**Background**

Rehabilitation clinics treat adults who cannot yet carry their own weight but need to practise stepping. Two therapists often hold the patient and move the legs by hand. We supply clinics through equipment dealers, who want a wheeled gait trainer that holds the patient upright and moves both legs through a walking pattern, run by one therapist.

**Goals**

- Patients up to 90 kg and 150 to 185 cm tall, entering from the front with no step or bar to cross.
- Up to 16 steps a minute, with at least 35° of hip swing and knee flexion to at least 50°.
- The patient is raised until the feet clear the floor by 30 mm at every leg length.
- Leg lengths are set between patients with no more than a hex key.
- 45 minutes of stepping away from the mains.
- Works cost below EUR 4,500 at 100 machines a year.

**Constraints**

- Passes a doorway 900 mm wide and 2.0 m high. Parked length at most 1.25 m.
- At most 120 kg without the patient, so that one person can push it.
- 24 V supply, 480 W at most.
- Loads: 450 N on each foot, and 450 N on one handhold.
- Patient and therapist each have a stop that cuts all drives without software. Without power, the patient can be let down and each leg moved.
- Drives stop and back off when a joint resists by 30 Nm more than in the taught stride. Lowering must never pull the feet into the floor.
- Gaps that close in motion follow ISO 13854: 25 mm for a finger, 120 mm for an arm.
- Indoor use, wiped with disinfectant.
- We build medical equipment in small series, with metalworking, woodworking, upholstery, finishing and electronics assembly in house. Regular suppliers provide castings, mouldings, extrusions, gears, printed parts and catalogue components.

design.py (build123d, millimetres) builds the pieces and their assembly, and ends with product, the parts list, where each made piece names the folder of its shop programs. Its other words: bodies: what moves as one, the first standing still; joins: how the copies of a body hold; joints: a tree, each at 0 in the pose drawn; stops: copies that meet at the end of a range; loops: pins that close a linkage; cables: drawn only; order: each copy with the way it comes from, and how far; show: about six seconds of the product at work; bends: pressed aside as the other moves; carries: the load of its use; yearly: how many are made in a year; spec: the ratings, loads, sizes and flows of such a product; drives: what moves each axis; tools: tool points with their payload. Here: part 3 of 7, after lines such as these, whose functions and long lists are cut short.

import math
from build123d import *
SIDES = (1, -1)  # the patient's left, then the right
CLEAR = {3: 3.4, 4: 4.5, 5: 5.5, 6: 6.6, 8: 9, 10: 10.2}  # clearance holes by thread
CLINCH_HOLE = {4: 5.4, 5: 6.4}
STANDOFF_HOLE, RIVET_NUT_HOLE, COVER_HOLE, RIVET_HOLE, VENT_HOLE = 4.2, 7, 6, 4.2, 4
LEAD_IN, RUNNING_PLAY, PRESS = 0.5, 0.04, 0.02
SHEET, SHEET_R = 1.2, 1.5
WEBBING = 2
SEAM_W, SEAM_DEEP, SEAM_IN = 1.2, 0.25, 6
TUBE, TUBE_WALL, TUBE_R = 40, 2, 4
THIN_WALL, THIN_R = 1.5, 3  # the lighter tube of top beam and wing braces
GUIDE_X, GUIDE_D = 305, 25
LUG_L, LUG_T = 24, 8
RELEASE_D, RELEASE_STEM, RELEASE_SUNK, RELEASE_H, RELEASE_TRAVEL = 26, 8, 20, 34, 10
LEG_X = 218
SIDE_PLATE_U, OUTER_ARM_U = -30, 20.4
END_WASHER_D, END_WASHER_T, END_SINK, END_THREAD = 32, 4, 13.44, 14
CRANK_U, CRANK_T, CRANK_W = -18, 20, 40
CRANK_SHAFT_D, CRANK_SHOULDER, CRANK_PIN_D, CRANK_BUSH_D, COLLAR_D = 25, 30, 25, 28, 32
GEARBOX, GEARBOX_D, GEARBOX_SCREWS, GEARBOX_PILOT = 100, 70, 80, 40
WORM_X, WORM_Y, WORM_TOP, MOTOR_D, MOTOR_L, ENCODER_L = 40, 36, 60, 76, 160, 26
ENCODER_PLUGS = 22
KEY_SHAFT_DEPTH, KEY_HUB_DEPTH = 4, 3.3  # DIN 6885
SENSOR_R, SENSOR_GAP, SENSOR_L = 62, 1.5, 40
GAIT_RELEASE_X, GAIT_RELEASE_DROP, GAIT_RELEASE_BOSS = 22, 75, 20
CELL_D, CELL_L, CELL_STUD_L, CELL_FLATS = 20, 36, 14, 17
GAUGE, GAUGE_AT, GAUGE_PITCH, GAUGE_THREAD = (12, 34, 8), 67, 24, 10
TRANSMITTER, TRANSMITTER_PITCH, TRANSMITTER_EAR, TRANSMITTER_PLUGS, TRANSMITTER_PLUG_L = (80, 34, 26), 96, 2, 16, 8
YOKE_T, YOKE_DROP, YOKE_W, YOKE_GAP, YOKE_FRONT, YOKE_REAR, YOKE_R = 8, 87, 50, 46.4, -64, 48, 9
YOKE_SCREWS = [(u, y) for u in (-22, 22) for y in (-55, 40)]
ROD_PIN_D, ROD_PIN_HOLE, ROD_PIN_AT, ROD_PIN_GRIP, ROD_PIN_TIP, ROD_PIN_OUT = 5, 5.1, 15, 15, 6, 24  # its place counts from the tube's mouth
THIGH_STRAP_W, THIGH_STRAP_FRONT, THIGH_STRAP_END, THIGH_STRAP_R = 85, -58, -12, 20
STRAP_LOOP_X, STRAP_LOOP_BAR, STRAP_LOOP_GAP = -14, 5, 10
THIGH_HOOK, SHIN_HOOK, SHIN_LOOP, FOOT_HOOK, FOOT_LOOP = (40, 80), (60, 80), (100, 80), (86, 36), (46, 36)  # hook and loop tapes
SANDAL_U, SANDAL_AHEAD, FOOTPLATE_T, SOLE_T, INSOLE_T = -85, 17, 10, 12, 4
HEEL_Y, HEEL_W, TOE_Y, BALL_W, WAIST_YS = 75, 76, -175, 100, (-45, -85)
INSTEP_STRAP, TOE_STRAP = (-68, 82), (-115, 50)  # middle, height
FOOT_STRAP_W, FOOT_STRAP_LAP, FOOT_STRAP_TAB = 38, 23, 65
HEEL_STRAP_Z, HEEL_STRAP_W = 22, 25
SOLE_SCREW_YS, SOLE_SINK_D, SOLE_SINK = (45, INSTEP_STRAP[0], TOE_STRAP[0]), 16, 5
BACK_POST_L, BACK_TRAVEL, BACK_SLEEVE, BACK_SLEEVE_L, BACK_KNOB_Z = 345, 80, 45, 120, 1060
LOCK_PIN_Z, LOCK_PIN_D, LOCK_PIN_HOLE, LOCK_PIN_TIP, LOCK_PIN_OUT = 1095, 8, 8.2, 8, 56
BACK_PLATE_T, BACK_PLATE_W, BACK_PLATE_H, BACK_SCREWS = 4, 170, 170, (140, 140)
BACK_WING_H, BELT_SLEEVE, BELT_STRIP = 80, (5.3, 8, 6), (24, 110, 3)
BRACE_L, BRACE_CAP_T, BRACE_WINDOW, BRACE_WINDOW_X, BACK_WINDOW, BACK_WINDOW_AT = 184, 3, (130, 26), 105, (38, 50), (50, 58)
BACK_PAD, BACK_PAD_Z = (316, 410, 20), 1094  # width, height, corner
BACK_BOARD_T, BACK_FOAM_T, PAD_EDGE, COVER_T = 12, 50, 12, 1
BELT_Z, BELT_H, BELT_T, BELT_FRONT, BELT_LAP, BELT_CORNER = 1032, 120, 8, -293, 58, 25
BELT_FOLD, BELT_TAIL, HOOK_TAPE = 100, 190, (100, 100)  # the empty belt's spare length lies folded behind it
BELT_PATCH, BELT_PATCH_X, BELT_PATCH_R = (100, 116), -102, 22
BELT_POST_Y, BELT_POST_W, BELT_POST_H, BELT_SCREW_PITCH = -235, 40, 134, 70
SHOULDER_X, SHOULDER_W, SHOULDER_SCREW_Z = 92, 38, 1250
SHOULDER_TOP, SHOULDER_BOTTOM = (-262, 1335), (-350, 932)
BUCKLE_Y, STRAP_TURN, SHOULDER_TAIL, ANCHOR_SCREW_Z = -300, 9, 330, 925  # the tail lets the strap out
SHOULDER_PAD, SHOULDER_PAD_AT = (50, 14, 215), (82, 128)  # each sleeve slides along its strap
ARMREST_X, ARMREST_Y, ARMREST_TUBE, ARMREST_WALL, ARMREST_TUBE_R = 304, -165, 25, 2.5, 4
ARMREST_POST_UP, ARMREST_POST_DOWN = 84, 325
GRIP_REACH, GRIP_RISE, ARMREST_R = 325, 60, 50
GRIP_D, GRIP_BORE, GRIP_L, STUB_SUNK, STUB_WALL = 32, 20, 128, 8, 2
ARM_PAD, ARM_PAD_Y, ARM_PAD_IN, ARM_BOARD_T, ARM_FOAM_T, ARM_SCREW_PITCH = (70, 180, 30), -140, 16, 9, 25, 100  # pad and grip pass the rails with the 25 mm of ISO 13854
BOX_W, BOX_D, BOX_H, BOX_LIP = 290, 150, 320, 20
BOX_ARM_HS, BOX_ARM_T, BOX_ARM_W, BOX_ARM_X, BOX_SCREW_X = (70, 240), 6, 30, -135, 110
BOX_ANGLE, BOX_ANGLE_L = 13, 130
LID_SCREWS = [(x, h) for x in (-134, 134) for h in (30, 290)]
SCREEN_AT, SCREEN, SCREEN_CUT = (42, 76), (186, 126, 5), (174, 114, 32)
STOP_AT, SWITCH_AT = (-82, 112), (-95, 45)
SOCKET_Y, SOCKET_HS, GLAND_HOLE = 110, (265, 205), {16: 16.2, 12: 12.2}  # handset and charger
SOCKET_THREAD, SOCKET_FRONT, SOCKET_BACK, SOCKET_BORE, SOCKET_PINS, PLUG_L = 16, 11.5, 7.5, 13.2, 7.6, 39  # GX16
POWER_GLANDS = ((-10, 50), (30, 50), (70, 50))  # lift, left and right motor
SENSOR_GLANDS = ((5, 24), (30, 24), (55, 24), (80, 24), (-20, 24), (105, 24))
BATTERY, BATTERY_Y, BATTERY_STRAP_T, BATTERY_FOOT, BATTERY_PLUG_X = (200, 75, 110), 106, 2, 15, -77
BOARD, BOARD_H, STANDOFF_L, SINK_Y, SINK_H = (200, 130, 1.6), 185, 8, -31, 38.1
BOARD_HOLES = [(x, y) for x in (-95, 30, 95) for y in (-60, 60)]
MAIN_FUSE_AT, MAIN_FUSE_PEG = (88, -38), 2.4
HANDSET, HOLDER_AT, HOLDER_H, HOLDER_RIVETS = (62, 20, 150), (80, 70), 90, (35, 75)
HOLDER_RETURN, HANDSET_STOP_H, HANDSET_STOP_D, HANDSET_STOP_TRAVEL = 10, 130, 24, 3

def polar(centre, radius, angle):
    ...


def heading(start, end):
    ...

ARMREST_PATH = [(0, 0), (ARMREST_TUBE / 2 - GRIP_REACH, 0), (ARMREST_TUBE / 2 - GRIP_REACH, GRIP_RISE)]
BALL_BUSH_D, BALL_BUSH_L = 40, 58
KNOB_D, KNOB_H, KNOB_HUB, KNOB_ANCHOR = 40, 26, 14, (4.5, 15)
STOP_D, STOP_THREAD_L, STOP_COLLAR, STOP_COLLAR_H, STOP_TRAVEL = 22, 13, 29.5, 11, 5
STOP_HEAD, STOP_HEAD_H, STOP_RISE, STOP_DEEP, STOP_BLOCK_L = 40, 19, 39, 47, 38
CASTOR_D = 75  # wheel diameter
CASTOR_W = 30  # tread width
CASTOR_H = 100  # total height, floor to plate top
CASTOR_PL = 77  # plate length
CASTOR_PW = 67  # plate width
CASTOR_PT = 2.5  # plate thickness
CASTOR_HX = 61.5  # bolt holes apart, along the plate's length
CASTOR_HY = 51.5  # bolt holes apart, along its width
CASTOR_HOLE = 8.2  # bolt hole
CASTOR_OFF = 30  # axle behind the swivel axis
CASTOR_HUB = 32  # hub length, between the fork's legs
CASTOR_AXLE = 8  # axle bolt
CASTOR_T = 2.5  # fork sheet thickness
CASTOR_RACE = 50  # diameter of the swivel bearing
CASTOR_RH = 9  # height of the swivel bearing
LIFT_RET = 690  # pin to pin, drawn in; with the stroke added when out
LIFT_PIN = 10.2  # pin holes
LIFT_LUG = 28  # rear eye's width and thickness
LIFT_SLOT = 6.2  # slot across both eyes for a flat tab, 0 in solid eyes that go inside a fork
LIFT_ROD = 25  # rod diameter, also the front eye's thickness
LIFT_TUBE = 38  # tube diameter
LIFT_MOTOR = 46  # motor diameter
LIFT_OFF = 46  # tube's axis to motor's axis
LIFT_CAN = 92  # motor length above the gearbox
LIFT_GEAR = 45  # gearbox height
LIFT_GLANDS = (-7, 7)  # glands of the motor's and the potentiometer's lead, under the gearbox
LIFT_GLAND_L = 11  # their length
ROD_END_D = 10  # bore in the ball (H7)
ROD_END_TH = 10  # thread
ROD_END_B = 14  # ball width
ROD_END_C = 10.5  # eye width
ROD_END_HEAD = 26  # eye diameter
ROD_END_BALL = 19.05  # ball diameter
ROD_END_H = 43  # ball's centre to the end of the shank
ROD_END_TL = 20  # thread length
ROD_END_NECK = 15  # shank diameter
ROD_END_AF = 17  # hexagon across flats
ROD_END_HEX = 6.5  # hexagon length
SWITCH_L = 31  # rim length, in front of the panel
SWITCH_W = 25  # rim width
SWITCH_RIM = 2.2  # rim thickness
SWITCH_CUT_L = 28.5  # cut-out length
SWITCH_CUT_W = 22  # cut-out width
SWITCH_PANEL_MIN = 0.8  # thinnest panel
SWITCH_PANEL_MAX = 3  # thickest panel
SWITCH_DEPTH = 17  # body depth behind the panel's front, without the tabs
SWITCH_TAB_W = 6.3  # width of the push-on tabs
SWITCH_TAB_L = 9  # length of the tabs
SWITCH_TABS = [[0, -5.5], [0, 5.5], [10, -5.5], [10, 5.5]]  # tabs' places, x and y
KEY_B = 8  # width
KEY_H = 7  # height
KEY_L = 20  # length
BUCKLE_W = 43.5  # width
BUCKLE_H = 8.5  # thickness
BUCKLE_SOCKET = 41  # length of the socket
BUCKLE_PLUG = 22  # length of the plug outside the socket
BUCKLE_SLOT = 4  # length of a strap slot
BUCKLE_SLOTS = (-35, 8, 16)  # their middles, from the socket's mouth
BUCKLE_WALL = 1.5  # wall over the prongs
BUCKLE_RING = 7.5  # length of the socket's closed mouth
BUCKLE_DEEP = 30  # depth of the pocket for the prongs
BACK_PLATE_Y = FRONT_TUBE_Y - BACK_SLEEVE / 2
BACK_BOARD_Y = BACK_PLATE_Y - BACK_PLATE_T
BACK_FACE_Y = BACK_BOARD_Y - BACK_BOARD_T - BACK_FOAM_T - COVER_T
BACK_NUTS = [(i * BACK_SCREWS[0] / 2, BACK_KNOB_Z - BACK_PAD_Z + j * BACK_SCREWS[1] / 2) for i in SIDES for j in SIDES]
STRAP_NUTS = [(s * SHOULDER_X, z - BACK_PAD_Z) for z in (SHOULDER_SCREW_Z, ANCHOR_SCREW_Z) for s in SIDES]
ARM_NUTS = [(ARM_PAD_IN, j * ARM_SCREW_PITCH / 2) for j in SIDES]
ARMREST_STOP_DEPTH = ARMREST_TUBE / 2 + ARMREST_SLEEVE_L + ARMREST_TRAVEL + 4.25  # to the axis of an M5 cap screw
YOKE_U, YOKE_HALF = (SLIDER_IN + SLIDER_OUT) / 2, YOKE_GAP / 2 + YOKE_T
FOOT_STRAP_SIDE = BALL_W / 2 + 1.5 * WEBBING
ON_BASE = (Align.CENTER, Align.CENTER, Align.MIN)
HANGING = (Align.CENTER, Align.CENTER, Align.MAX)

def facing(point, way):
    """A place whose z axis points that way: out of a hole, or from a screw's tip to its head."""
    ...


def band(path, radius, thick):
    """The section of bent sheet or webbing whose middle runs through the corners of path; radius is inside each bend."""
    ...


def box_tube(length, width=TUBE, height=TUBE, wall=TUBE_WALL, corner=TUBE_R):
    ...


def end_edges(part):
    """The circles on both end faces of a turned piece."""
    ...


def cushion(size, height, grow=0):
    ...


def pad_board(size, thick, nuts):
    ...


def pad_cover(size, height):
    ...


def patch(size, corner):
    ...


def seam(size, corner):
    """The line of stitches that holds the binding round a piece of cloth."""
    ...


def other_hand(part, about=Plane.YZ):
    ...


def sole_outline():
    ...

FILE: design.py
def make_footplate():
    outside, front, rear = YOKE_U + YOKE_HALF - SANDAL_U, SANDAL_AHEAD + YOKE_FRONT, SANDAL_AHEAD + YOKE_REAR
    with BuildSketch() as neck:
        Polygon((0, rear), (0, TOE_STRAP[0]), (BALL_W / 2, TOE_STRAP[0]), (BALL_W / 2, front), (outside, front), (outside, rear), align=None)
        fillet(neck.vertices().group_by(Axis.X)[1].sort_by(Axis.Y)[-1], YOKE_R)
        fillet(neck.vertices().group_by(Axis.X)[-1], 2)
    with BuildPart() as plate:
        with BuildSketch():
            add(sole_outline())
            add(neck.sketch)
            with Locations(*[(YOKE_U + u - SANDAL_U, SANDAL_AHEAD + y) for u, y in YOKE_SCREWS]):  # M6
                Circle(3, mode=Mode.SUBTRACT)
            with Locations(*[(0, y) for y in SOLE_SCREW_YS]):  # M5
                Circle(2.5, mode=Mode.SUBTRACT)
        extrude(amount=FOOTPLATE_T / 2, both=True)
    return plate.part


def make_sole():
    with BuildPart() as sole:
        extrude(sole_outline(), SOLE_T)
        with Locations(*[(0, y, SOLE_T) for y in SOLE_SCREW_YS]):  # the screw heads lie sunk
            CounterBoreHole(CLEAR[5] / 2, SOLE_SINK_D / 2, SOLE_SINK)
        with Locations((0, INSTEP_STRAP[0]), (0, TOE_STRAP[0])):  # the straps pass underneath
            Box(2 * BALL_W, FOOT_STRAP_W + 1, WEBBING, align=ON_BASE, mode=Mode.SUBTRACT)
    return sole.part


def make_insole():
    with BuildPart() as insole:
        with BuildSketch():
            add(sole_outline())
            with Locations((0, -72)):
                with GridLocations(14, 14, 4, 4):
                    Circle(2.5, mode=Mode.SUBTRACT)
        extrude(amount=INSOLE_T)
    return insole.part


def foot_strap(height):
    """Screwed down under the sole; its ends lap over the foot with hook and loop, and the upper one runs out as a tab."""
    side, under, lap = FOOT_STRAP_SIDE, WEBBING / 2, height + 3 * WEBBING
    with BuildPart() as strap:
        with BuildSketch(Plane.XZ):
            add(band([(FOOT_STRAP_LAP, height), (-side, height), (-side, under), (side, under), (side, lap), (-FOOT_STRAP_TAB, lap)], (28, WEBBING, WEBBING, 28), WEBBING))
        extrude(amount=FOOT_STRAP_W / 2, both=True)
        Hole(CLEAR[5] / 2, WEBBING)
    return strap.part


def make_toe_strap():
    return foot_strap(TOE_STRAP[1])


def make_instep_strap():
    return foot_strap(INSTEP_STRAP[1])


def make_foot_loop_tape():
    return patch(FOOT_LOOP, 4)


def make_foot_hook_tape():
    return patch(FOOT_HOOK, 4)


def make_heel_strap():
    wide, narrow, seam = FOOT_STRAP_SIDE + WEBBING, HEEL_W / 2 + 1.5 * WEBBING, INSTEP_STRAP[0] + FOOT_STRAP_W / 2
    half = [(wide, seam - FOOT_STRAP_W), (wide, seam + 3), (narrow, seam + 28), (narrow, HEEL_Y)]
    with BuildPart() as strap:
        with BuildSketch():
            add(band([(-x, y) for x, y in half] + half[::-1], (10, 10, 36, 36, 10, 10), WEBBING))
        extrude(amount=HEEL_STRAP_W)
    return strap.part


# Back support
def make_back_sleeve():
    with BuildPart() as sleeve:
        add(box_tube(BACK_SLEEVE_L, BACK_SLEEVE, BACK_SLEEVE))
        with Locations(facing((0, BACK_SLEEVE / 2, BACK_SLEEVE_L / 2), (0, 1, 0))):
            Hole(CLEAR[8] / 2, TUBE_WALL)
        with Locations(facing((0, 0, LOCK_PIN_Z - BACK_KNOB_Z + BACK_SLEEVE_L / 2), (1, 0, 0))):
            Hole(LOCK_PIN_HOLE / 2)
    return sleeve.part


def make_clamp_plate():  # the lever draws it against the inside of the back post
    with BuildPart() as plate:
        with BuildSketch():
            RectangleRounded(30, 40, 3)
            Circle(4, mode=Mode.SUBTRACT)  # M8
        extrude(amount=LUG_T)
    return plate.part


def make_back_plate():
    side, middle, post_y = LEG_X - BACK_PLATE_T / 2, -BACK_PLATE_T / 2, BELT_POST_Y - BACK_PLATE_Y
    with BuildPart() as plate:
        extrude(band([(-side, post_y), (-side, middle), (side, middle), (side, post_y)], BACK_PLATE_T, BACK_PLATE_T), BACK_WING_H / 2, both=True)
        with BuildSketch(Plane.XZ):
            with Locations((0, BACK_KNOB_Z - BELT_Z)):
                RectangleRounded(BACK_PLATE_W, BACK_PLATE_H, 12)
        extrude(amount=BACK_PLATE_T)
        with BuildSketch(Plane.XZ):  # the braces are welded through the slots too
            with GridLocations(2 * BRACE_WINDOW_X, 0, 2, 1):
                SlotOverall(*BRACE_WINDOW)
            with Locations(*[(s * BACK_WINDOW_AT[0], BACK_WINDOW_AT[1]) for s in SIDES]):  # lightening windows
                RectangleRounded(*BACK_WINDOW, 10)
        extrude(amount=BACK_PLATE_T, mode=Mode.SUBTRACT)
        with Locations(*[facing((x, 0, z + BACK_PAD_Z - BELT_Z), (0, 1, 0)) for x, z in BACK_NUTS]):
            Hole(CLEAR[5] / 2)
        with BuildSketch(Plane.YZ.offset(side), Plane.YZ.offset(-side)):  # the posts that carry the belt
            with Locations((post_y, 2 - BELT_H / 2)):
                RectangleRounded(BELT_POST_W, BELT_POST_H, 12, align=(Align.CENTER, Align.MIN))
        extrude(amount=BACK_PLATE_T / 2, both=True)
        with Locations(*[facing((0, post_y, j * BELT_SCREW_PITCH / 2), (1, 0, 0)) for j in SIDES]):
            Hole(CLINCH_HOLE[5] / 2)
    return plate.part


def make_wing_brace():  # welded behind each wing and to the sleeve, its closed section takes the belt post's twist
    with BuildPart() as brace:
        add(box_tube(BRACE_L, wall=THIN_WALL, corner=THIN_R))
        with Locations(facing((-TUBE / 2, 0, BRACE_L / 2), (-1, 0, 0))):  # lets the air out during welding
            Hole(VENT_HOLE / 2, THIN_WALL)
    return brace.part


def make_brace_cap():  # keeps the brace's end square, and leads the twist into all four walls
    half, foot = TUBE / 2, BACK_WING_H / 2 - BRACE_CAP_T
    with BuildPart() as cap:
        with BuildSketch() as outline:
            Polygon((-half, -foot), (8 - half, -foot), (half, -half), (half, half), (8 - half, foot), (-half, foot), align=None)
            fillet(outline.vertices().filter_by(lambda v: v.X > -half), THIN_R)
        extrude(amount=BRACE_CAP_T)
    return cap.part


def make_back_board():
    return pad_board(BACK_PAD, BACK_BOARD_T, BACK_NUTS + STRAP_NUTS)


def make_back_foam():
    return cushion(BACK_PAD, BACK_FOAM_T)


def make_back_cover():
    return pad_cover(BACK_PAD, BACK_BOARD_T + BACK_FOAM_T)


def belt_flap(corners, radii, bound=False):
    """Padded fabric with a loop face; together the flaps close round waists of 80 to 110 cm."""
    side, tip = LEG_X + BELT_T / 2, corners[-1][0]
    path = [(side, BELT_POST_W / 2 + 8), *corners]
    with BuildPart() as flap:
        extrude(band(path, radii, BELT_T), BELT_H / 2, both=True)
        fillet(flap.edges().filter_by(Axis.Y).filter_by(lambda e: abs(e.center().X - tip) < 0.01), BELT_CORNER)
        with Locations(*[facing((side, 0, j * BELT_SCREW_PITCH / 2), (1, 0, 0)) for j in SIDES]):
            Hole(BELT_SLEEVE[1] / 2 + 0.1, BELT_T)
        if bound:
            with BuildPart(mode=Mode.SUBTRACT):
                extrude(Plane.XZ * Pos(tip + side, 0) * seam((2 * side, BELT_H), BELT_CORNER), side, both=True)
                extrude(band(path, tuple(r + SEAM_DEEP for r in radii), BELT_T - 2 * SEAM_DEEP), BELT_H, both=True, mode=Mode.SUBTRACT)
    return flap.part


def make_outer_belt_flap(bound=True):
    front = BELT_FRONT - BELT_T / 2 - BELT_POST_Y
    return belt_flap([(LEG_X + BELT_T / 2, -42), (LEG_X / 2, front), (-BELT_LAP, front)], (16, 200), bound)


def make_inner_belt_flap():  # 670 mm from its screws to its tip
    front = BELT_FRONT + WEBBING + BELT_T / 2 - BELT_POST_Y
    folded = front + 4.1 * BELT_T
    return belt_flap([(LEG_X + BELT_T / 2, front), (-BELT_FOLD, front), (-BELT_FOLD, folded), (BELT_TAIL, folded)], (24, BELT_T, BELT_T))

def make_hook_tape():  # sewn inside the outer flap
    return patch(HOOK_TAPE, 15)


def make_belt_patch(bound=True):
    with BuildPart() as cloth:
        add(patch(BELT_PATCH, BELT_PATCH_R))
        if bound:
            extrude(seam(BELT_PATCH, BELT_PATCH_R), SEAM_DEEP, mode=Mode.SUBTRACT)
    return cloth.part


def make_belt_strip():  # squeezes the flap's whole height against its post
    with BuildPart() as strip:
        with BuildSketch():
            RectangleRounded(*BELT_STRIP[:2], 8)
            with GridLocations(0, BELT_SCREW_PITCH, 1, 2):
                Circle(CLEAR[5] / 2, mode=Mode.SUBTRACT)
        extrude(amount=BELT_STRIP[2])
    return strip.part


def harness_strap(corners, radii, screw_z):
    """Webbing that starts at its screw behind the back board; corners are in (y, z)."""
    with BuildPart() as strap:
        with BuildSketch(Plane.YZ):
            add(band([(y - BACK_BOARD_Y, z - screw_z) for y, z in corners], radii, WEBBING))
        extrude(amount=SHOULDER_W / 2, both=True)
        with Locations(facing((0, WEBBING, 0), (0, 1, 0))):
            Hole(CLEAR[5] / 2, WEBBING)
    return strap.part


def make_shoulder_strap():  # turns round the ladder bar of the buckle's plug, and its tail runs back up behind it
    back, turn = BACK_BOARD_Y + WEBBING / 2, BUCKLE_Y - BUCKLE_SLOTS[1] + 0.9
    level = SHOULDER_BOTTOM[1] + STRAP_TURN
    tail = (SHOULDER_BOTTOM[0] + STRAP_TURN + 2, level)
    corners = [(back, SHOULDER_SCREW_Z - 25), (back, SHOULDER_TOP[1]), SHOULDER_TOP, SHOULDER_BOTTOM, (turn, SHOULDER_BOTTOM[1]), (turn, level), tail, polar(tail, SHOULDER_TAIL, heading(SHOULDER_BOTTOM, SHOULDER_TOP))]
    return harness_strap(corners, (25, 25, 16, WEBBING, WEBBING, 16 - STRAP_TURN), SHOULDER_SCREW_Z)


def make_anchor_strap():  # passes under the pad and is sewn round the bar of the buckle's socket
    back, face, turn = BACK_BOARD_Y + WEBBING / 2, BACK_FACE_Y - WEBBING / 2, BUCKLE_Y - BUCKLE_SLOTS[0] + 0.7
    under, lap = BACK_PAD_Z - BACK_PAD[1] / 2 - 2 * WEBBING, face - WEBBING - 0.5
    low, high = SHOULDER_BOTTOM[1], SHOULDER_BOTTOM[1] + STRAP_TURN
    corners = [(back, ANCHOR_SCREW_Z + 25), (back, under), (face, under), (face, high), (turn, high), (turn, low), (lap, low), (lap, low - 30)]
    return harness_strap(corners, (WEBBING, PAD_EDGE, *[WEBBING] * 4), ANCHOR_SCREW_Z)


def make_shoulder_sleeve():
    with BuildPart() as sleeve:
        with BuildSketch():
            RectangleRounded(*SHOULDER_PAD[:2], 6)
            Rectangle(SHOULDER_W - 0.05, WEBBING - 0.05, mode=Mode.SUBTRACT)
            with Locations((1.5 * SEAM_IN - SHOULDER_PAD[0] / 2, SHOULDER_PAD[1] / 2)):  # seam
                Rectangle(SEAM_W, 2 * SEAM_DEEP, mode=Mode.SUBTRACT)
        extrude(amount=SHOULDER_PAD[2])
    return sleeve.part


# Armrests
def make_armrest_post():
    with BuildPart() as post:
        add(box_tube(ARMREST_POST_UP + ARMREST_POST_DOWN, ARMREST_TUBE, ARMREST_TUBE, ARMREST_WALL, ARMREST_TUBE_R))
        with Locations(facing((0, ARMREST_TUBE / 2, ARMREST_POST_DOWN - ARMREST_STOP_DEPTH), (0, 1, 0))):  # for the stop screw
            Hole(RIVET_NUT_HOLE / 2, ARMREST_WALL)
    return post.part


def make_armrest_tube():
    with BuildPart() as tube:
        with BuildLine(Plane.YZ) as centre:
            FilletPolyline(*ARMREST_PATH, radius=ARMREST_R)
        with BuildSketch(Plane.XZ):
            RectangleRounded(ARMREST_TUBE, ARMREST_TUBE, ARMREST_TUBE_R)
            RectangleRounded(ARMREST_TUBE - 2 * ARMREST_WALL, ARMREST_TUBE - 2 * ARMREST_WALL, ARMREST_TUBE_R - ARMREST_WALL, mode=Mode.SUBTRACT)
        sweep(path=centre.line)
        with Locations(*[(0, ARM_PAD_Y + ARMREST_TUBE / 2 + y, 0) for _, y in ARM_NUTS]):
            Hole(CLEAR[5] / 2)
    return tube.part


def make_grip_stub():
    with BuildPart() as stub:
        Cylinder(GRIP_BORE / 2, STUB_SUNK + GRIP_L - 4, align=ON_BASE)
        Hole(GRIP_BORE / 2 - STUB_WALL)
    return stub.part


def make_arm_board():
    return pad_board(ARM_PAD, ARM_BOARD_T, ARM_NUTS)


def make_arm_foam():
    return cushion(ARM_PAD, ARM_FOAM_T)


def make_arm_cover():
    width, length, corner = ARM_PAD
    with BuildPart() as cover:
        add(pad_cover(ARM_PAD, ARM_BOARD_T + ARM_FOAM_T))
        with BuildSketch(Plane.XY.offset(ARM_BOARD_T + SEAM_IN)):  # seam between top and border
            for grow, mode in ((2 * COVER_T, Mode.ADD), (COVER_T - SEAM_DEEP, Mode.SUBTRACT)):
                RectangleRounded(width + 2 * grow, length + 2 * grow, corner + grow, mode=mode)
        extrude(amount=SEAM_W, mode=Mode.SUBTRACT)
    return cover.part


# Control box
def make_control_box():
    side, fold, middle = (BOX_W - SHEET) / 2, SHEET + SHEET_R, SHEET / 2
    lip, rear = BOX_W / 2 - BOX_LIP, BOX_D - middle
    with BuildPart() as box:
        with BuildSketch(Plane.XY.offset(fold)):
            add(band([(-lip, rear), (-side, rear), (-side, middle), (side, middle), (side, rear), (lip, rear)], SHEET_R, SHEET))
        extrude(amount=BOX_H - 2 * fold)
        with BuildSketch(Plane.YZ):
            add(band([(BOX_D, middle), (middle, middle), (middle, BOX_H - middle), (BOX_D, BOX_H - middle)], SHEET_R, SHEET))
        extrude(amount=BOX_W / 2 - fold, both=True)
        with BuildSketch(Plane.XY.offset(BOX_H - SHEET)):  # top: screen, 22 mm stop button and main switch
            with Locations(SCREEN_AT):
                Rectangle(SCREEN_CUT[0] + 0.6, SCREEN_CUT[1] + 0.6)
            with Locations(STOP_AT):
                Circle(22.3 / 2)
            with Locations(SWITCH_AT):
                Rectangle(SWITCH_CUT_L, SWITCH_CUT_W)
        with BuildSketch():  # floor: glands and battery strap
            with Locations(*POWER_GLANDS):
                Circle(GLAND_HOLE[16] / 2)
            with Locations(*SENSOR_GLANDS):
                Circle(GLAND_HOLE[12] / 2)
            with Locations(*[(s * (BATTERY[0] / 2 + BATTERY_FOOT), BATTERY_Y) for s in SIDES]):
                Circle(CLEAR[4] / 2)
        with BuildSketch(Plane.XZ.offset(-SHEET)):  # front: arms and board
            with Locations(*[(s * BOX_SCREW_X, h) for s in SIDES for h in BOX_ARM_HS]):
                Circle(CLEAR[6] / 2)
            with Locations(*[(-x, BOARD_H + y) for x, y in BOARD_HOLES]):
                Circle(STANDOFF_HOLE / 2)
        with BuildSketch(Plane.XZ.offset(-BOX_D)):  # lips: lid
            with Locations(*LID_SCREWS):
                Circle(CLINCH_HOLE[4] / 2)
        with BuildSketch(Plane.YZ.offset(BOX_W / 2 - SHEET)):  # side: GX16 sockets
            with Locations(*[(SOCKET_Y, h) for h in SOCKET_HS]):
                Circle(GLAND_HOLE[16] / 2)
        extrude(amount=SHEET, mode=Mode.SUBTRACT)
    return box.part


def make_box_angle():  # spot-welded; ties top and floor to the sides
    with BuildPart() as angle:
        extrude(band([(BOX_ANGLE, SHEET / 2), (SHEET / 2, SHEET / 2), (SHEET / 2, BOX_ANGLE)], SHEET_R, SHEET), BOX_ANGLE_L / 2, both=True)
    return angle.part


def make_box_lid():
    with BuildPart() as lid:
        with BuildSketch():
            RectangleRounded(BOX_W, BOX_H, 3, align=(Align.CENTER, Align.MIN))
            with Locations(*LID_SCREWS):
                Circle(CLEAR[4] / 2, mode=Mode.SUBTRACT)
            with Locations(*[(HOLDER_AT[0], HOLDER_AT[1] + h) for h in HOLDER_RIVETS]):
                Circle(RIVET_HOLE / 2, mode=Mode.SUBTRACT)
            with Locations((-45, 185), (-45, 275)):  # vents
                with GridLocations(70, 10, 2, 4):
                    SlotOverall(60, 4, mode=Mode.SUBTRACT)
        extrude(amount=SHEET)
    return lid.part


def make_battery_strap():
    middle = BATTERY_STRAP_T / 2
    side, top, toe = BATTERY[0] / 2 + middle + 0.3, BATTERY[2] + middle, BATTERY[0] / 2 + BATTERY_FOOT + 8
    cheek = BATTERY[1] / 2 + middle + 0.3
    with BuildPart() as strap:
        with BuildSketch(Plane.XZ):
            add(band([(-toe, middle), (-side, middle), (-side, top), (side, top), (side, middle), (toe, middle)], BATTERY_STRAP_T, BATTERY_STRAP_T))
        extrude(amount=20, both=True)
        with BuildSketch(Plane.YZ):  # cheeks before and behind the pack
            add(band([(-cheek, top - 18), (-cheek, top), (cheek, top), (cheek, top - 18)], BATTERY_STRAP_T, BATTERY_STRAP_T))
        extrude(amount=50, both=True)
        with GridLocations(BATTERY[0] + 2 * BATTERY_FOOT, 0, 2, 1):
            Hole(CLINCH_HOLE[4] / 2)
    return strap.part


def make_handset_holder():
    middle, depth, side = SHEET / 2, HANDSET[1] + 6.5, HANDSET[0] / 2 + 2
    with BuildPart() as holder:
        with BuildSketch(Plane.YZ):
            add(band([(middle, HOLDER_H), (middle, -middle), (depth, -middle), (depth, 14)], SHEET_R, SHEET))
        extrude(amount=side - middle - SHEET_R, both=True)
        with BuildSketch(Plane.XY.offset(HOLDER_H - 40)):  # cheeks, turned in beside the keys
            add(band([(HOLDER_RETURN - side, depth), (-side, depth), (-side, middle), (side, middle), (side, depth), (side - HOLDER_RETURN, depth)], SHEET_R, SHEET))
        extrude(amount=40)
        with Locations(*[facing((0, SHEET, h), (0, 1, 0)) for h in HOLDER_RIVETS]):
            Hole(RIVET_HOLE / 2, SHEET)
    return holder.part


def make_controller_board():
    with BuildPart() as board:
        with BuildSketch():
            Rectangle(*BOARD[:2])
            with Locations(*BOARD_HOLES):
                Circle(1.6, mode=Mode.SUBTRACT)
            with Locations(MAIN_FUSE_AT):
                Circle(MAIN_FUSE_PEG / 2, mode=Mode.SUBTRACT)
        extrude(amount=BOARD[2])
    return board.part


# Bought units
def make_left_gearbox():  # worm and spur stage, 360:1, with a freewheel clutch and a lip seal at the output
    with BuildPart() as case:
        with BuildSketch(Plane.YZ):
            RectangleRounded(GEARBOX, GEARBOX, 10)
        extrude(amount=-16)
        with BuildSketch(Plane.YZ):
            Circle(GEARBOX / 2 - 2)
        extrude(amount=-GEARBOX_D)
        fillet(case.edges().group_by(Axis.X)[0], 8)
        with BuildSketch(Plane.YZ):
            Circle(GEARBOX_PILOT / 2)
        extrude(amount=4)
        chamfer(case.edges().group_by(Axis.X)[-1], LEAD_IN)
        with Locations((-WORM_X, WORM_Y, WORM_TOP)):  # the worm's barrel and the motor's flange
            Cylinder(20, WORM_TOP + GEARBOX / 2 - 4, align=HANGING)
            Cylinder(MOTOR_D / 2, 8, align=HANGING)
        with Locations(facing((-GAIT_RELEASE_X, 0, -GAIT_RELEASE_DROP), (0, 0, -1))):  # guide of the freewheel knob
            Cylinder(GAIT_RELEASE_BOSS / 2, GAIT_RELEASE_DROP / 2, align=HANGING)
            Hole(RELEASE_STEM / 2 + 0.1, RELEASE_SUNK)
        with Locations(Plane.YZ):
            Hole(CRANK_SHOULDER / 2 + 0.05, GEARBOX_D - 8)
            with GridLocations(GEARBOX_SCREWS, GEARBOX_SCREWS, 2, 2):
                Hole(4, 14)
    return case.part


def make_right_gearbox():
    return other_hand(make_left_gearbox())


def make_gait_motor():
    with BuildPart() as motor:
        Cylinder(MOTOR_D / 2, MOTOR_L, align=ON_BASE)
        chamfer(end_edges(motor), 2)
    return motor.part


def make_motor_encoder():  # Hall encoder under the brush cap, with keyed sockets for power and signals
    with BuildPart() as cap:
        Cylinder(MOTOR_D / 2 - 3, ENCODER_L, align=ON_BASE)
        fillet(cap.edges().group_by(Axis.Z)[-1], 4)
        with Locations((0, 0, ENCODER_L / 2)):
            with GridLocations(0, ENCODER_PLUGS, 1, 2):
                Box(MOTOR_D / 2 + 8, 16, 14, align=(Align.MAX, Align.CENTER, Align.CENTER))
    return cap.part


def make_output_shaft():
    with BuildPart() as shaft:
        Cylinder(CRANK_SHOULDER / 2, CRANK_U - SIDE_PLATE_U + GEARBOX_D - 8.2, align=HANGING)
        Cylinder(CRANK_SHAFT_D / 2 - 0.01, CRANK_T - 0.5, align=ON_BASE)
        chamfer(end_edges(shaft), LEAD_IN)
        with BuildSketch(Plane.YZ.offset(CRANK_SHAFT_D / 2 - KEY_SHAFT_DEPTH)):
            with Locations((0, KEY_L)):
                SlotCenterToCenter(2 * KEY_L, KEY_B, rotation=90)
        extrude(amount=KEY_H, mode=Mode.SUBTRACT)
        with Locations((0, 0, CRANK_T)):
            Hole(3, END_THREAD + 3)
    return shaft.part


def make_gait_release():  # pulled, it unclutches the output shaft from the worm, so that a helper can move the leg without power
    return make_lift_release()


def make_knee_load_cell():  # in line with the knee rod, M10 at both ends
    with BuildPart() as cell:
        Cylinder(CELL_D / 2, CELL_L, align=ON_BASE)
        chamfer(end_edges(cell), LEAD_IN)
        with GridLocations(CELL_FLATS + CELL_D, 0, 2, 1):  # spanner flats
            Box(CELL_D, CELL_D, ROD_END_HEX, align=ON_BASE, mode=Mode.SUBTRACT)
        add(shank(ROD_END_TH, CELL_STUD_L))
        with Locations((0, 0, CELL_L)):
            Hole(ROD_END_TH / 2, ROD_END_TL)
    return cell.part


def make_hip_strain_sensor():  # reads the bending of the upper thigh
    with BuildPart() as sensor:
        with BuildSketch():
            RectangleRounded(*GAUGE[:2], 2)
            with GridLocations(0, GAUGE_PITCH, 1, 2):
                Circle(CLEAR[4] / 2, mode=Mode.SUBTRACT)
        extrude(amount=GAUGE[2])
    return sensor.part


def make_force_transmitter():  # with keyed sockets for the four sensors and the bus
    with BuildPart() as case:
        with BuildSketch():
            RectangleRounded(TRANSMITTER_PITCH + 14, TRANSMITTER[1], 4)
            with GridLocations(TRANSMITTER_PITCH, 0, 2, 1):
                Circle(CLEAR[5] / 2, mode=Mode.SUBTRACT)
        extrude(amount=TRANSMITTER_EAR)
        Box(*TRANSMITTER, align=ON_BASE)
        with Locations((0, 0, TRANSMITTER[2])):
            with GridLocations(TRANSMITTER_PLUGS, 0, 5, 1):
                Cylinder(4, TRANSMITTER_PLUG_L, align=ON_BASE)
    return case.part


def make_home_sensor():
    with BuildPart() as sensor:
        Cylinder(4, SENSOR_L, align=HANGING)
        chamfer(end_edges(sensor), LEAD_IN)
    return sensor.part


def make_grip():
    with BuildPart() as grip:
        Cylinder(GRIP_D / 2, GRIP_L, align=ON_BASE)
        fillet(grip.edges().group_by(Axis.Z)[-1], 3)
        Cylinder(GRIP_D / 2 + 3, 4, align=ON_BASE)
        Cylinder(0.97 * GRIP_BORE / 2, GRIP_L - 4, align=ON_BASE, mode=Mode.SUBTRACT)
    return grip.part


def make_battery():
    with BuildPart() as pack:
        Box(*BATTERY, align=ON_BASE)
        fillet(pack.edges(), 4)
        with Locations((BATTERY_PLUG_X, -BATTERY[1] / 2, BATTERY[2] / 3)):  # XT60 socket
            Box(16, 8, 8)
    return pack.part


def make_screen():
    with BuildPart() as screen:
        with BuildSketch():
            RectangleRounded(*SCREEN[:2], 5)
        extrude(amount=SCREEN[2])
        with Locations((0, 0, SCREEN[2])):  # the 7 inch glass
            Box(154, 87, 2, mode=Mode.SUBTRACT)
        Box(*SCREEN_CUT, align=HANGING)
        with BuildSketch(Plane.XZ):  # spring catches under the panel
            Polygon((SCREEN_CUT[0] / 2, -SHEET), (SCREEN_CUT[0] / 2, -12), (SCREEN_CUT[0] / 2 + 0.9, -SHEET), align=None)
            mirror(about=Plane.YZ)
        extrude(amount=30, both=True)
        with Locations((0, 0, -2)):
            Box(SCREEN_CUT[0] - 3, SCREEN_CUT[1] - 3, SCREEN_CUT[2] - 4, align=HANGING, mode=Mode.SUBTRACT)
    return screen.part


def make_handset():
    with BuildPart() as handset:
        Box(*HANDSET, align=(Align.CENTER, Align.MIN, Align.MIN))
        fillet(handset.edges().filter_by(Axis.Y), 10)
        with BuildSketch(Plane.XZ.offset(-HANDSET[1])):  # ten keys
            with Locations((0, 66)):
                with GridLocations(26, 19, 2, 5):
                    Circle(7.5)
        extrude(amount=-0.5)
        with Locations(facing((0, HANDSET[1], HANDSET_STOP_H), (0, 1, 0))):
            Hole(HANDSET_STOP_D / 4 + 0.1, 3 * HANDSET_STOP_TRAVEL)
    return handset.part


def make_handset_stop():
    with BuildPart() as button:
        with Locations((0, 0, HANDSET_STOP_TRAVEL)):
            Cylinder(HANDSET_STOP_D / 2, 8, align=ON_BASE)
            fillet(button.edges().sort_by(Axis.Z)[-1], 4)
            Cylinder(HANDSET_STOP_D / 4, 3 * HANDSET_STOP_TRAVEL, align=HANGING)
    return button.part


def contacts_of(pins):
    """GX16: up to five contacts stand on a ring, and a sixth in the middle."""
    ring = min(pins, 5)
    return [polar((0, 0), SOCKET_PINS / 2, 90 + (k + 0.5) * 360 / ring) for k in range(ring)] + [(0, 0)] * (pins - ring)


def make_socket(pins, pin_d):  # GX16, keyed
    with BuildPart() as socket:
        Cylinder(SOCKET_THREAD / 2, SOCKET_FRONT, align=ON_BASE)
        Cylinder(SOCKET_THREAD / 2, SOCKET_BACK, align=HANGING)
        chamfer(end_edges(socket), 0.4)
        Cylinder(9.5, 2.5, align=HANGING)
        with BuildSketch(Plane.XY.offset(1)):
            Circle(SOCKET_BORE / 2)
            Rectangle(2.2, SOCKET_BORE / 2 + 0.6, align=(Align.CENTER, Align.MIN))
        extrude(amount=SOCKET_FRONT, mode=Mode.SUBTRACT)
        with Locations((0, 0, SOCKET_FRONT - 2)):
            with Locations(*contacts_of(pins)):
                Cylinder(pin_d / 2, 21.5, align=HANGING)
    return socket.part


def make_handset_plug():  # GX16, with its coupling ring and cable clamp
    with BuildPart() as plug:
        with BuildSketch(Plane.XZ):
            Polygon((0, 0), (6.45, 0), (6.45, 12.1), (8, 12.1), (8, 3.5), (9.5, 3.5), (9.5, 14.1), (8.5, 14.1), (8.5, PLUG_L - 11), (5.5, PLUG_L - 8), (5.5, PLUG_L), (0, PLUG_L), align=None)
        revolve(axis=Axis.Z)
        Box(1.8, SOCKET_BORE / 2 + 0.1, 10.5, align=(Align.CENTER, Align.MIN, Align.MIN))
        with Locations((0, 0, PLUG_L - 3.5)):
            Box(17, 5, 5)
        with Locations(*contacts_of(6)):
            Cylinder(0.53, 10.5, align=ON_BASE, mode=Mode.SUBTRACT)
    return plug.part


def make_ball_bush():
    with BuildPart() as bush:
        Cylinder(BALL_BUSH_D / 2, BALL_BUSH_L, align=ON_BASE)
        chamfer(end_edges(bush), 0.8)
        Hole(GUIDE_D / 2 + 0.02)
    return bush.part


def make_star_knob():  # DIN 6336
    with BuildPart() as knob:
        with BuildSketch(Plane.XY.offset(KNOB_H / 2)) as star:
            Circle(KNOB_D / 2)
            with PolarLocations(0.56 * KNOB_D, 7):
                Circle(6, mode=Mode.SUBTRACT)
            fillet(star.vertices(), 2.4)
        extrude(amount=KNOB_H / 2)
        fillet(knob.edges().group_by(Axis.Z)[-1], 1.5)
        Cylinder(KNOB_HUB / 2, KNOB_H / 2, align=ON_BASE)
        Cylinder(*KNOB_ANCHOR, align=ON_BASE, mode=Mode.SUBTRACT)
    return knob.part


def make_knob_stud(length):
    with BuildPart() as stud:
        Cylinder(*KNOB_ANCHOR, align=ON_BASE)
        add(shank(8, length))
    return stud.part


def make_stop_body():
    with BuildPart() as body:
        Cylinder(STOP_COLLAR / 2, STOP_COLLAR_H, align=ON_BASE)
        fillet(body.edges().group_by(Axis.Z)[-1], 1.2)
        Cylinder(STOP_D / 2, STOP_THREAD_L, align=HANGING)
        with Locations((0, 0, STOP_COLLAR_H)):  # the head's stem slides here
            Hole(9.15, STOP_TRAVEL + 1)
    return body.part


def make_stop_head():
    with BuildPart() as head:
        with Locations((0, 0, STOP_RISE)):
            Cylinder(STOP_HEAD / 2, STOP_HEAD_H, align=HANGING)
            fillet(head.edges().group_by(Axis.Z)[-1], STOP_HEAD_H / 2)
            fillet(head.edges().group_by(Axis.Z)[0], 1.5)
            Cylinder(9, STOP_RISE - STOP_COLLAR_H + 1, align=HANGING)
    return head.part


def make_stop_nut():
    with BuildPart() as nut:
        with BuildSketch(Plane.XY.offset(-SHEET)):
            Circle(STOP_COLLAR / 2)
            with PolarLocations(STOP_COLLAR / 2, 12):
                Circle(1.5, mode=Mode.SUBTRACT)
            Circle(STOP_D / 2, mode=Mode.SUBTRACT)
        extrude(amount=-6)
    return nut.part


def make_stop_contacts():
    with BuildPart() as contacts:
        with Locations((0, 0, -STOP_THREAD_L)):
            Box(STOP_COLLAR, STOP_COLLAR, 6, align=HANGING)  # coupling on the body's end
            fillet(contacts.edges().filter_by(Axis.Z), 2)
            with GridLocations(10, 0, 2, 1):  # two normally closed blocks
                Box(9.7, STOP_BLOCK_L, STOP_DEEP - STOP_THREAD_L, align=HANGING)
        with Locations((0, 0, -STOP_DEEP)):  # terminal screws
            with GridLocations(10, STOP_BLOCK_L - 10, 2, 2):
                Cylinder(3.25, 2, mode=Mode.SUBTRACT)
    return contacts.part


def make_castor_plate():
    with BuildPart() as plate:
        with Locations((0, 0, -CASTOR_PT / 2)):
            Box(CASTOR_PL, CASTOR_PW, CASTOR_PT)
        fillet(plate.edges().filter_by(Axis.Z), 2.5 * CASTOR_PT)
        with GridLocations(CASTOR_HX, CASTOR_HY, 2, 2):
            Hole(CASTOR_HOLE / 2)
        with Locations((0, 0, -CASTOR_PT)):  # upper ball race
            Cone(0.36 * CASTOR_RACE, 0.46 * CASTOR_RACE, 0.45 * CASTOR_RH, rotation=(180, 0, 0), align=(Align.CENTER, Align.CENTER, Align.MIN))
        floor = CASTOR_PT + CASTOR_RH + CASTOR_T
        with Locations((0, 0, -floor / 2 - 0.2)):  # king pin, riveted under the fork
            Cylinder(CASTOR_AXLE / 2 + 1, floor)
        with Locations((0, 0, -floor - 0.2)):
            Cone(0.8 * CASTOR_AXLE + 1, 0.6 * CASTOR_AXLE, 0.3 * CASTOR_AXLE, rotation=(180, 0, 0), align=(Align.CENTER, Align.CENTER, Align.MIN))
        Cylinder(0.8 * CASTOR_AXLE, CASTOR_PT, mode=Mode.SUBTRACT)  # the pin's head lies sunk in the plate
    return plate.part


def make_castor_fork():
    top, axle = -CASTOR_PT - CASTOR_RH, CASTOR_D / 2 - CASTOR_H
    with BuildPart() as fork:
        with BuildSketch(Plane.YZ):  # bent sheet: a crown and two legs
            with Locations((0, top - CASTOR_H)):
                RectangleRounded(CASTOR_HUB + 2 * CASTOR_T, 2 * CASTOR_H, 2.5 * CASTOR_T)
                RectangleRounded(CASTOR_HUB, 2 * CASTOR_H - 2 * CASTOR_T, 1.5 * CASTOR_T, mode=Mode.SUBTRACT)
        extrude(amount=2 * CASTOR_D, both=True)
        with BuildSketch(Plane.XZ):  # outline from the side
            with Locations((-CASTOR_OFF, axle)):
                Circle(1.3 * CASTOR_AXLE)
            with Locations((0, top - CASTOR_RH / 2)):
                Rectangle(CASTOR_RACE, CASTOR_RH)
            with Locations((-CASTOR_OFF - 0.2 * CASTOR_D, axle + 0.49 * CASTOR_D + 6)):
                Circle(5)
            make_hull()
        extrude(amount=CASTOR_D, both=True, mode=Mode.INTERSECT)
        with Locations((-CASTOR_RACE / 2 - CASTOR_D, 0, top)):  # the crown is open above the pedal
            Box(2 * CASTOR_D, CASTOR_HUB, 6 * CASTOR_T, mode=Mode.SUBTRACT)
        with Locations((0, 0, top)):  # lower ball race
            Cone(CASTOR_RACE / 2, 0.46 * CASTOR_RACE, 0.5 * CASTOR_RH, align=(Align.CENTER, Align.CENTER, Align.MIN))
        with Locations((0, 0, top)):
            Cylinder(CASTOR_AXLE / 2 + 1.1, 3 * CASTOR_RH, mode=Mode.SUBTRACT)
        with Locations(Location((-CASTOR_OFF, 0, axle), (90, 0, 0))):
            Cylinder(CASTOR_AXLE / 2, CASTOR_HUB + 2 * CASTOR_T + 1.6 * CASTOR_AXLE)
        for side in (-1, 1):  # bolt head and nut
            with BuildSketch(Plane((-CASTOR_OFF, side * (CASTOR_HUB / 2 + CASTOR_T), axle), (1, 0, 0), (0, side, 0))):
                RegularPolygon(0.8 * CASTOR_AXLE, 6, major_radius=False)
            extrude(amount=0.65 * CASTOR_AXLE)
        with Locations(Location((-CASTOR_OFF - 0.2 * CASTOR_D, 0, axle + 0.49 * CASTOR_D + 6), (90, 0, 0))):
            Cylinder(2.5, CASTOR_HUB + 2 * CASTOR_T + 2)  # the pedal's rivet
    return fork.part


def make_castor_wheel():
    with BuildPart() as wheel:
        with Locations(Location((-CASTOR_OFF, 0, CASTOR_D / 2 - CASTOR_H), (90, 0, 0))):
            Cylinder(CASTOR_D / 2, CASTOR_W)
        fillet(wheel.edges().filter_by(GeomType.CIRCLE), 0.16 * CASTOR_W)
        for side in (-1, 1):
            with Locations(Location((-CASTOR_OFF, side * CASTOR_W / 2, CASTOR_D / 2 - CASTOR_H), (90, 0, 0))):
                Cylinder(0.38 * CASTOR_D, 0.06 * CASTOR_W, mode=Mode.SUBTRACT)  # the rim lies in from the tread
                Cylinder(0.33 * CASTOR_D, 0.6 * CASTOR_W, mode=Mode.SUBTRACT)
        with Locations(Location((-CASTOR_OFF, 0, CASTOR_D / 2 - CASTOR_H), (90, 0, 0))):
            Cylinder(0.9 * CASTOR_AXLE + 2, CASTOR_HUB - 0.4)
            Cylinder(CASTOR_AXLE / 2 + 0.1, 2 * CASTOR_HUB, mode=Mode.SUBTRACT)
    return wheel.part


def make_castor_pedal():
    x, z = -CASTOR_OFF - 0.2 * CASTOR_D, 0.99 * CASTOR_D - CASTOR_H + 6  # its rivet in the fork
    tip = -CASTOR_OFF - CASTOR_D / 2 - 22.7
    with BuildPart() as pedal:
        with BuildSketch(Plane.XZ):
            with Locations((x, z)):
                Circle(4)
            with Locations((x - 0.18 * CASTOR_D, z - 2)):
                Circle(1.3)
            make_hull()
        extrude(amount=CASTOR_HUB / 2 - 0.4, both=True)
        with BuildSketch(Plane.XZ):  # tread plate for the foot
            with Locations((x - 0.18 * CASTOR_D, z - 2), (tip, z - 0.1 * CASTOR_D)):
                Circle(1.3)
            make_hull()
        extrude(amount=CASTOR_HUB / 2 - 0.4, both=True)
        with Locations(Location((x, 0, z), (90, 0, 0))):
            Cylinder(2.6, 2 * CASTOR_HUB, mode=Mode.SUBTRACT)
    return pedal.part


def make_lift_housing():
    low = LIFT_LUG / 2 + 4  # gearbox's underside
    top = LIFT_RET - LIFT_ROD / 2 - LIFT_PIN / 2 - 4
    with BuildPart() as housing:
        with BuildSketch(Plane.XY.offset(low)):
            with Locations((-LIFT_OFF / 2, 0)):
                SlotCenterToCenter(LIFT_OFF, LIFT_MOTOR + 6)
        extrude(amount=LIFT_GEAR)
        fillet(housing.edges().group_by(Axis.Z)[0] + housing.edges().group_by(Axis.Z)[-1], 2.5)
        with BuildSketch(Plane.XY.offset(low + LIFT_GEAR * 0.6)):
            with Locations((-LIFT_OFF / 2, 0)):
                SlotCenterToCenter(LIFT_OFF, LIFT_MOTOR + 7)
                SlotCenterToCenter(LIFT_OFF, LIFT_MOTOR + 5, mode=Mode.SUBTRACT)
        extrude(amount=0.6, mode=Mode.SUBTRACT)  # gearbox joint
        with Locations((0, 0, low / 2 + 1)):
            Box(LIFT_LUG, LIFT_LUG, low + 2)
        with Locations(Location((0, 0, 0), (90, 0, 0))):
            Cylinder(LIFT_LUG / 2, LIFT_LUG)
            Cylinder(LIFT_PIN / 2, 2 * LIFT_LUG, mode=Mode.SUBTRACT)
        if LIFT_SLOT:
            with Locations((0, 0, -2)):
                Box(2 * LIFT_LUG, LIFT_SLOT, LIFT_LUG, mode=Mode.SUBTRACT)
        with Locations(*[(-LIFT_OFF, y, low) for y in LIFT_GLANDS]):
            Cylinder(5, LIFT_GLAND_L, align=HANGING)
        with Locations(facing((-LIFT_OFF - LIFT_MOTOR / 2 - 3, 0, RELEASE_H), (-1, 0, 0))):
            Hole(RELEASE_STEM / 2 + 0.1, RELEASE_SUNK)
        with Locations((0, 0, (low + LIFT_GEAR + top) / 2)):
            Cylinder(LIFT_TUBE / 2, top - low - LIFT_GEAR)
        with Locations((0, 0, top - 7)):
            Cylinder(LIFT_TUBE / 2 + 1.5, 14)  # end cap with the wiper
        with Locations((0, 0, low + LIFT_GEAR - 2)):
            Cylinder(LIFT_ROD / 2 + 0.15, LIFT_RET, align=(Align.CENTER, Align.CENTER, Align.MIN), mode=Mode.SUBTRACT)
    return housing.part


def make_lift_motor():
    with BuildPart() as motor:
        with Locations((-LIFT_OFF, 0, LIFT_LUG / 2 + 4 + LIFT_GEAR)):
            Cylinder(LIFT_MOTOR / 2 - 2, LIFT_CAN, align=(Align.CENTER, Align.CENTER, Align.MIN))
            fillet(motor.edges().group_by(Axis.Z)[-1], 3)
    return motor.part


def make_lift_rod():
    with BuildPart() as rod:
        with Locations((0, 0, LIFT_RET + LIFT_ROD / 2)):
            Cylinder(LIFT_ROD / 2, LIFT_RET + LIFT_ROD / 2 - LIFT_LUG / 2 - 4 - LIFT_GEAR, align=(Align.CENTER, Align.CENTER, Align.MAX))
        chamfer(rod.edges().group_by(Axis.Z)[-1], 2)
        with Locations(Location((0, 0, LIFT_RET), (90, 0, 0))):
            Cylinder(LIFT_PIN / 2, 2 * LIFT_ROD, mode=Mode.SUBTRACT)
        if LIFT_SLOT:
            with Locations((0, 0, LIFT_RET + 2)):
                Box(2 * LIFT_ROD, LIFT_SLOT, LIFT_ROD, mode=Mode.SUBTRACT)
    return rod.part


def make_lift_release():  # pulled, it frees the screw's brake and the load sinks slowly without power
    with BuildPart() as knob:
        with Locations((0, 0, 15)):
            Cylinder(RELEASE_D / 2, 10, align=ON_BASE)
            fillet(knob.edges().filter_by(GeomType.CIRCLE), 3)
            Cylinder(RELEASE_STEM / 2, 15 + RELEASE_SUNK, align=HANGING)
    return knob.part


def make_lock_pin():  # with its handle and button; the two locking balls are left undrawn
    with BuildPart() as pin:
        with Locations((0, 0, 2.5)):
            Cylinder(11, 15, align=ON_BASE)
        fillet(pin.edges().filter_by(GeomType.CIRCLE), 1.5)
        Cylinder(6, 2.5, align=ON_BASE)
        Cylinder(4, 21.5, align=ON_BASE)
        add(shank(LOCK_PIN_D, BACK_SLEEVE + LOCK_PIN_TIP))
    return pin.part


def make_knee_rod_pin():  # with its handle and button; the two locking balls are left undrawn
    with BuildPart() as pin:
        with Locations((0, 0, 2)):
            Cylinder(8, 13, align=ON_BASE)
        fillet(pin.edges().filter_by(GeomType.CIRCLE), 1.5)
        Cylinder(4.5, 2, align=ON_BASE)
        Cylinder(3, 18, align=ON_BASE)
        add(shank(ROD_PIN_D, ROD_PIN_GRIP + ROD_PIN_TIP))
    return pin.part


def buckle_half(full, length):
    """From the socket's mouth along x; past full it thins toward its strap bars."""
    with BuildPart() as half:
        with BuildSketch(Plane.XZ):
            Polygon((0, -BUCKLE_H / 2), (full, -BUCKLE_H / 2), (length, -0.2 * BUCKLE_H), (length, 0.2 * BUCKLE_H), (full, BUCKLE_H / 2), (0, BUCKLE_H / 2), align=None)
        extrude(amount=BUCKLE_W / 2, both=True)
        with Locations(*[(x, 0) for x in BUCKLE_SLOTS]):
            Box(BUCKLE_SLOT, SHOULDER_W + 1, BUCKLE_H, mode=Mode.SUBTRACT)
    return half.part


def make_buckle_socket():
    inside = BUCKLE_H - 2 * BUCKLE_WALL
    with BuildPart() as socket:
        add(buckle_half(-BUCKLE_SOCKET / 2, -BUCKLE_SOCKET))
        Box(2 * BUCKLE_DEEP, BUCKLE_W - 7, inside, mode=Mode.SUBTRACT)
        with Locations((-BUCKLE_RING - 10, 0)):  # windows and bays where fingers reach the prongs
            Box(20, BUCKLE_W, inside, mode=Mode.SUBTRACT)
            with GridLocations(0, BUCKLE_W + 8, 1, 2):
                Hole(10)
    return socket.part

def make_buckle_plug():
    arm, barb = BUCKLE_W / 2 - 3.7, -BUCKLE_RING - 0.2
    with BuildPart() as plug:
        add(buckle_half(BUCKLE_PLUG / 5, BUCKLE_PLUG))
        with BuildSketch():  # two prongs and the guide between them
            Polygon((0, arm - 4), (0, arm), (barb, arm), (barb, BUCKLE_W / 2), (-18, arm + 2), (1 - BUCKLE_DEEP, 10), (1 - BUCKLE_DEEP, 7), (-18, arm - 4), align=None)
            mirror(about=Plane.XZ)
            Rectangle(24, 5, align=(Align.MAX, Align.CENTER))
        extrude(amount=BUCKLE_H / 2 - BUCKLE_WALL - 0.2, both=True)
    return plug.part


def make_strap_loop():  # the thigh strap is sewn round one bar, and the closing strap turns round the other
    with BuildPart() as loop:
        with BuildSketch(Plane.XZ):
            RectangleRounded(STRAP_LOOP_GAP + 2 * STRAP_LOOP_BAR, THIGH_STRAP_W + 1 + 2 * STRAP_LOOP_BAR, STRAP_LOOP_BAR)
            RectangleRounded(STRAP_LOOP_GAP, THIGH_STRAP_W + 1, 0.5, mode=Mode.SUBTRACT)
        extrude(amount=(STRAP_TURN - WEBBING) / 2, both=True)
        fillet(loop.edges().filter_by(Plane.XZ), WEBBING)
    return loop.part


def make_rod_end_body():
    with BuildPart() as body:
        with Locations(Location((0, 0, 0), (90, 0, 0))):
            Cylinder(ROD_END_HEAD / 2, ROD_END_C)
        fillet(body.edges().filter_by(GeomType.CIRCLE), ROD_END_C * 0.15)
        with Locations((0, 0, -ROD_END_H)):
            Cylinder(ROD_END_NECK / 2, ROD_END_H - ROD_END_BALL / 4 - ROD_END_HEAD / 4, align=(Align.CENTER, Align.CENTER, Align.MIN))
        with BuildSketch(Plane.XY.offset(-ROD_END_H)):
            RegularPolygon(ROD_END_AF / 2, 6, major_radius=False)
        extrude(amount=ROD_END_HEX)
        with Locations((0, 0, -ROD_END_H)):
            Cylinder(ROD_END_TH / 2, ROD_END_TL, align=(Align.CENTER, Align.CENTER, Align.MIN), mode=Mode.SUBTRACT)  # tapped
        with Locations(Location((0, ROD_END_C / 2, 0), (90, 0, 0)), Location((0, -ROD_END_C / 2, 0), (90, 0, 0))):
            Cylinder(ROD_END_BALL * 0.35 + ROD_END_HEAD * 0.15, ROD_END_C * 0.1, mode=Mode.SUBTRACT)  # the race lies a little below the eye's faces
        Sphere(ROD_END_BALL / 2 + 0.03, mode=Mode.SUBTRACT)
    return body.part


def make_rod_end_ball():
    with BuildPart() as ball:
        Sphere(ROD_END_BALL / 2)
        Box(ROD_END_BALL, ROD_END_B, ROD_END_BALL, mode=Mode.INTERSECT)
        with Locations(Location((0, 0, 0), (90, 0, 0))):
            Cylinder(ROD_END_D / 2, ROD_END_B, mode=Mode.SUBTRACT)
    return ball.part


def make_switch_housing():
    with BuildPart() as housing:
        with Locations((0, 0, SWITCH_RIM / 2)):
            Box(SWITCH_L, SWITCH_W, SWITCH_RIM)
        fillet(housing.edges().filter_by(Axis.Z), 1)
        chamfer(housing.faces().sort_by(Axis.Z)[-1].edges(), 0.5)
        with Locations((0, 0, -SWITCH_DEPTH / 2)):
            Box(SWITCH_CUT_L - 0.3, SWITCH_CUT_W - 0.3, SWITCH_DEPTH)
        with BuildSketch(Plane.XZ):  # snap wedges at both ends; their slopes take every panel thickness
            end = SWITCH_CUT_L / 2 - 0.2
            Polygon((end, -SWITCH_PANEL_MIN), (end + 0.75, -SWITCH_PANEL_MAX - 0.4), (end, -SWITCH_DEPTH * 0.65), align=None)
            mirror(about=Plane.YZ)
        extrude(amount=SWITCH_CUT_W * 0.22, both=True)
        with Locations((0, 0, -2.5 - SWITCH_L / 10)):  # well for the rocker
            Box(SWITCH_CUT_L - 2.3, SWITCH_CUT_W - 1.7, SWITCH_L, align=(Align.CENTER, Align.CENTER, Align.MIN), mode=Mode.SUBTRACT)
        with Locations(Location((0, 0, SWITCH_RIM / 2), (90, 0, 0))):
            Cylinder(0.65, SWITCH_CUT_W - 0.8, mode=Mode.SUBTRACT)  # the rocker's pivots snap in here
        with Locations(*[(x, y, -SWITCH_DEPTH - SWITCH_TAB_L / 2) for x, y in SWITCH_TABS]):
            Box(0.8, SWITCH_TAB_W, SWITCH_TAB_L)
        with Locations(*[Location((x, y, -SWITCH_DEPTH - SWITCH_TAB_L * 0.6), (0, 90, 0)) for x, y in SWITCH_TABS]):
            Cylinder(SWITCH_TAB_W / 7, 2, mode=Mode.SUBTRACT)
    return housing.part
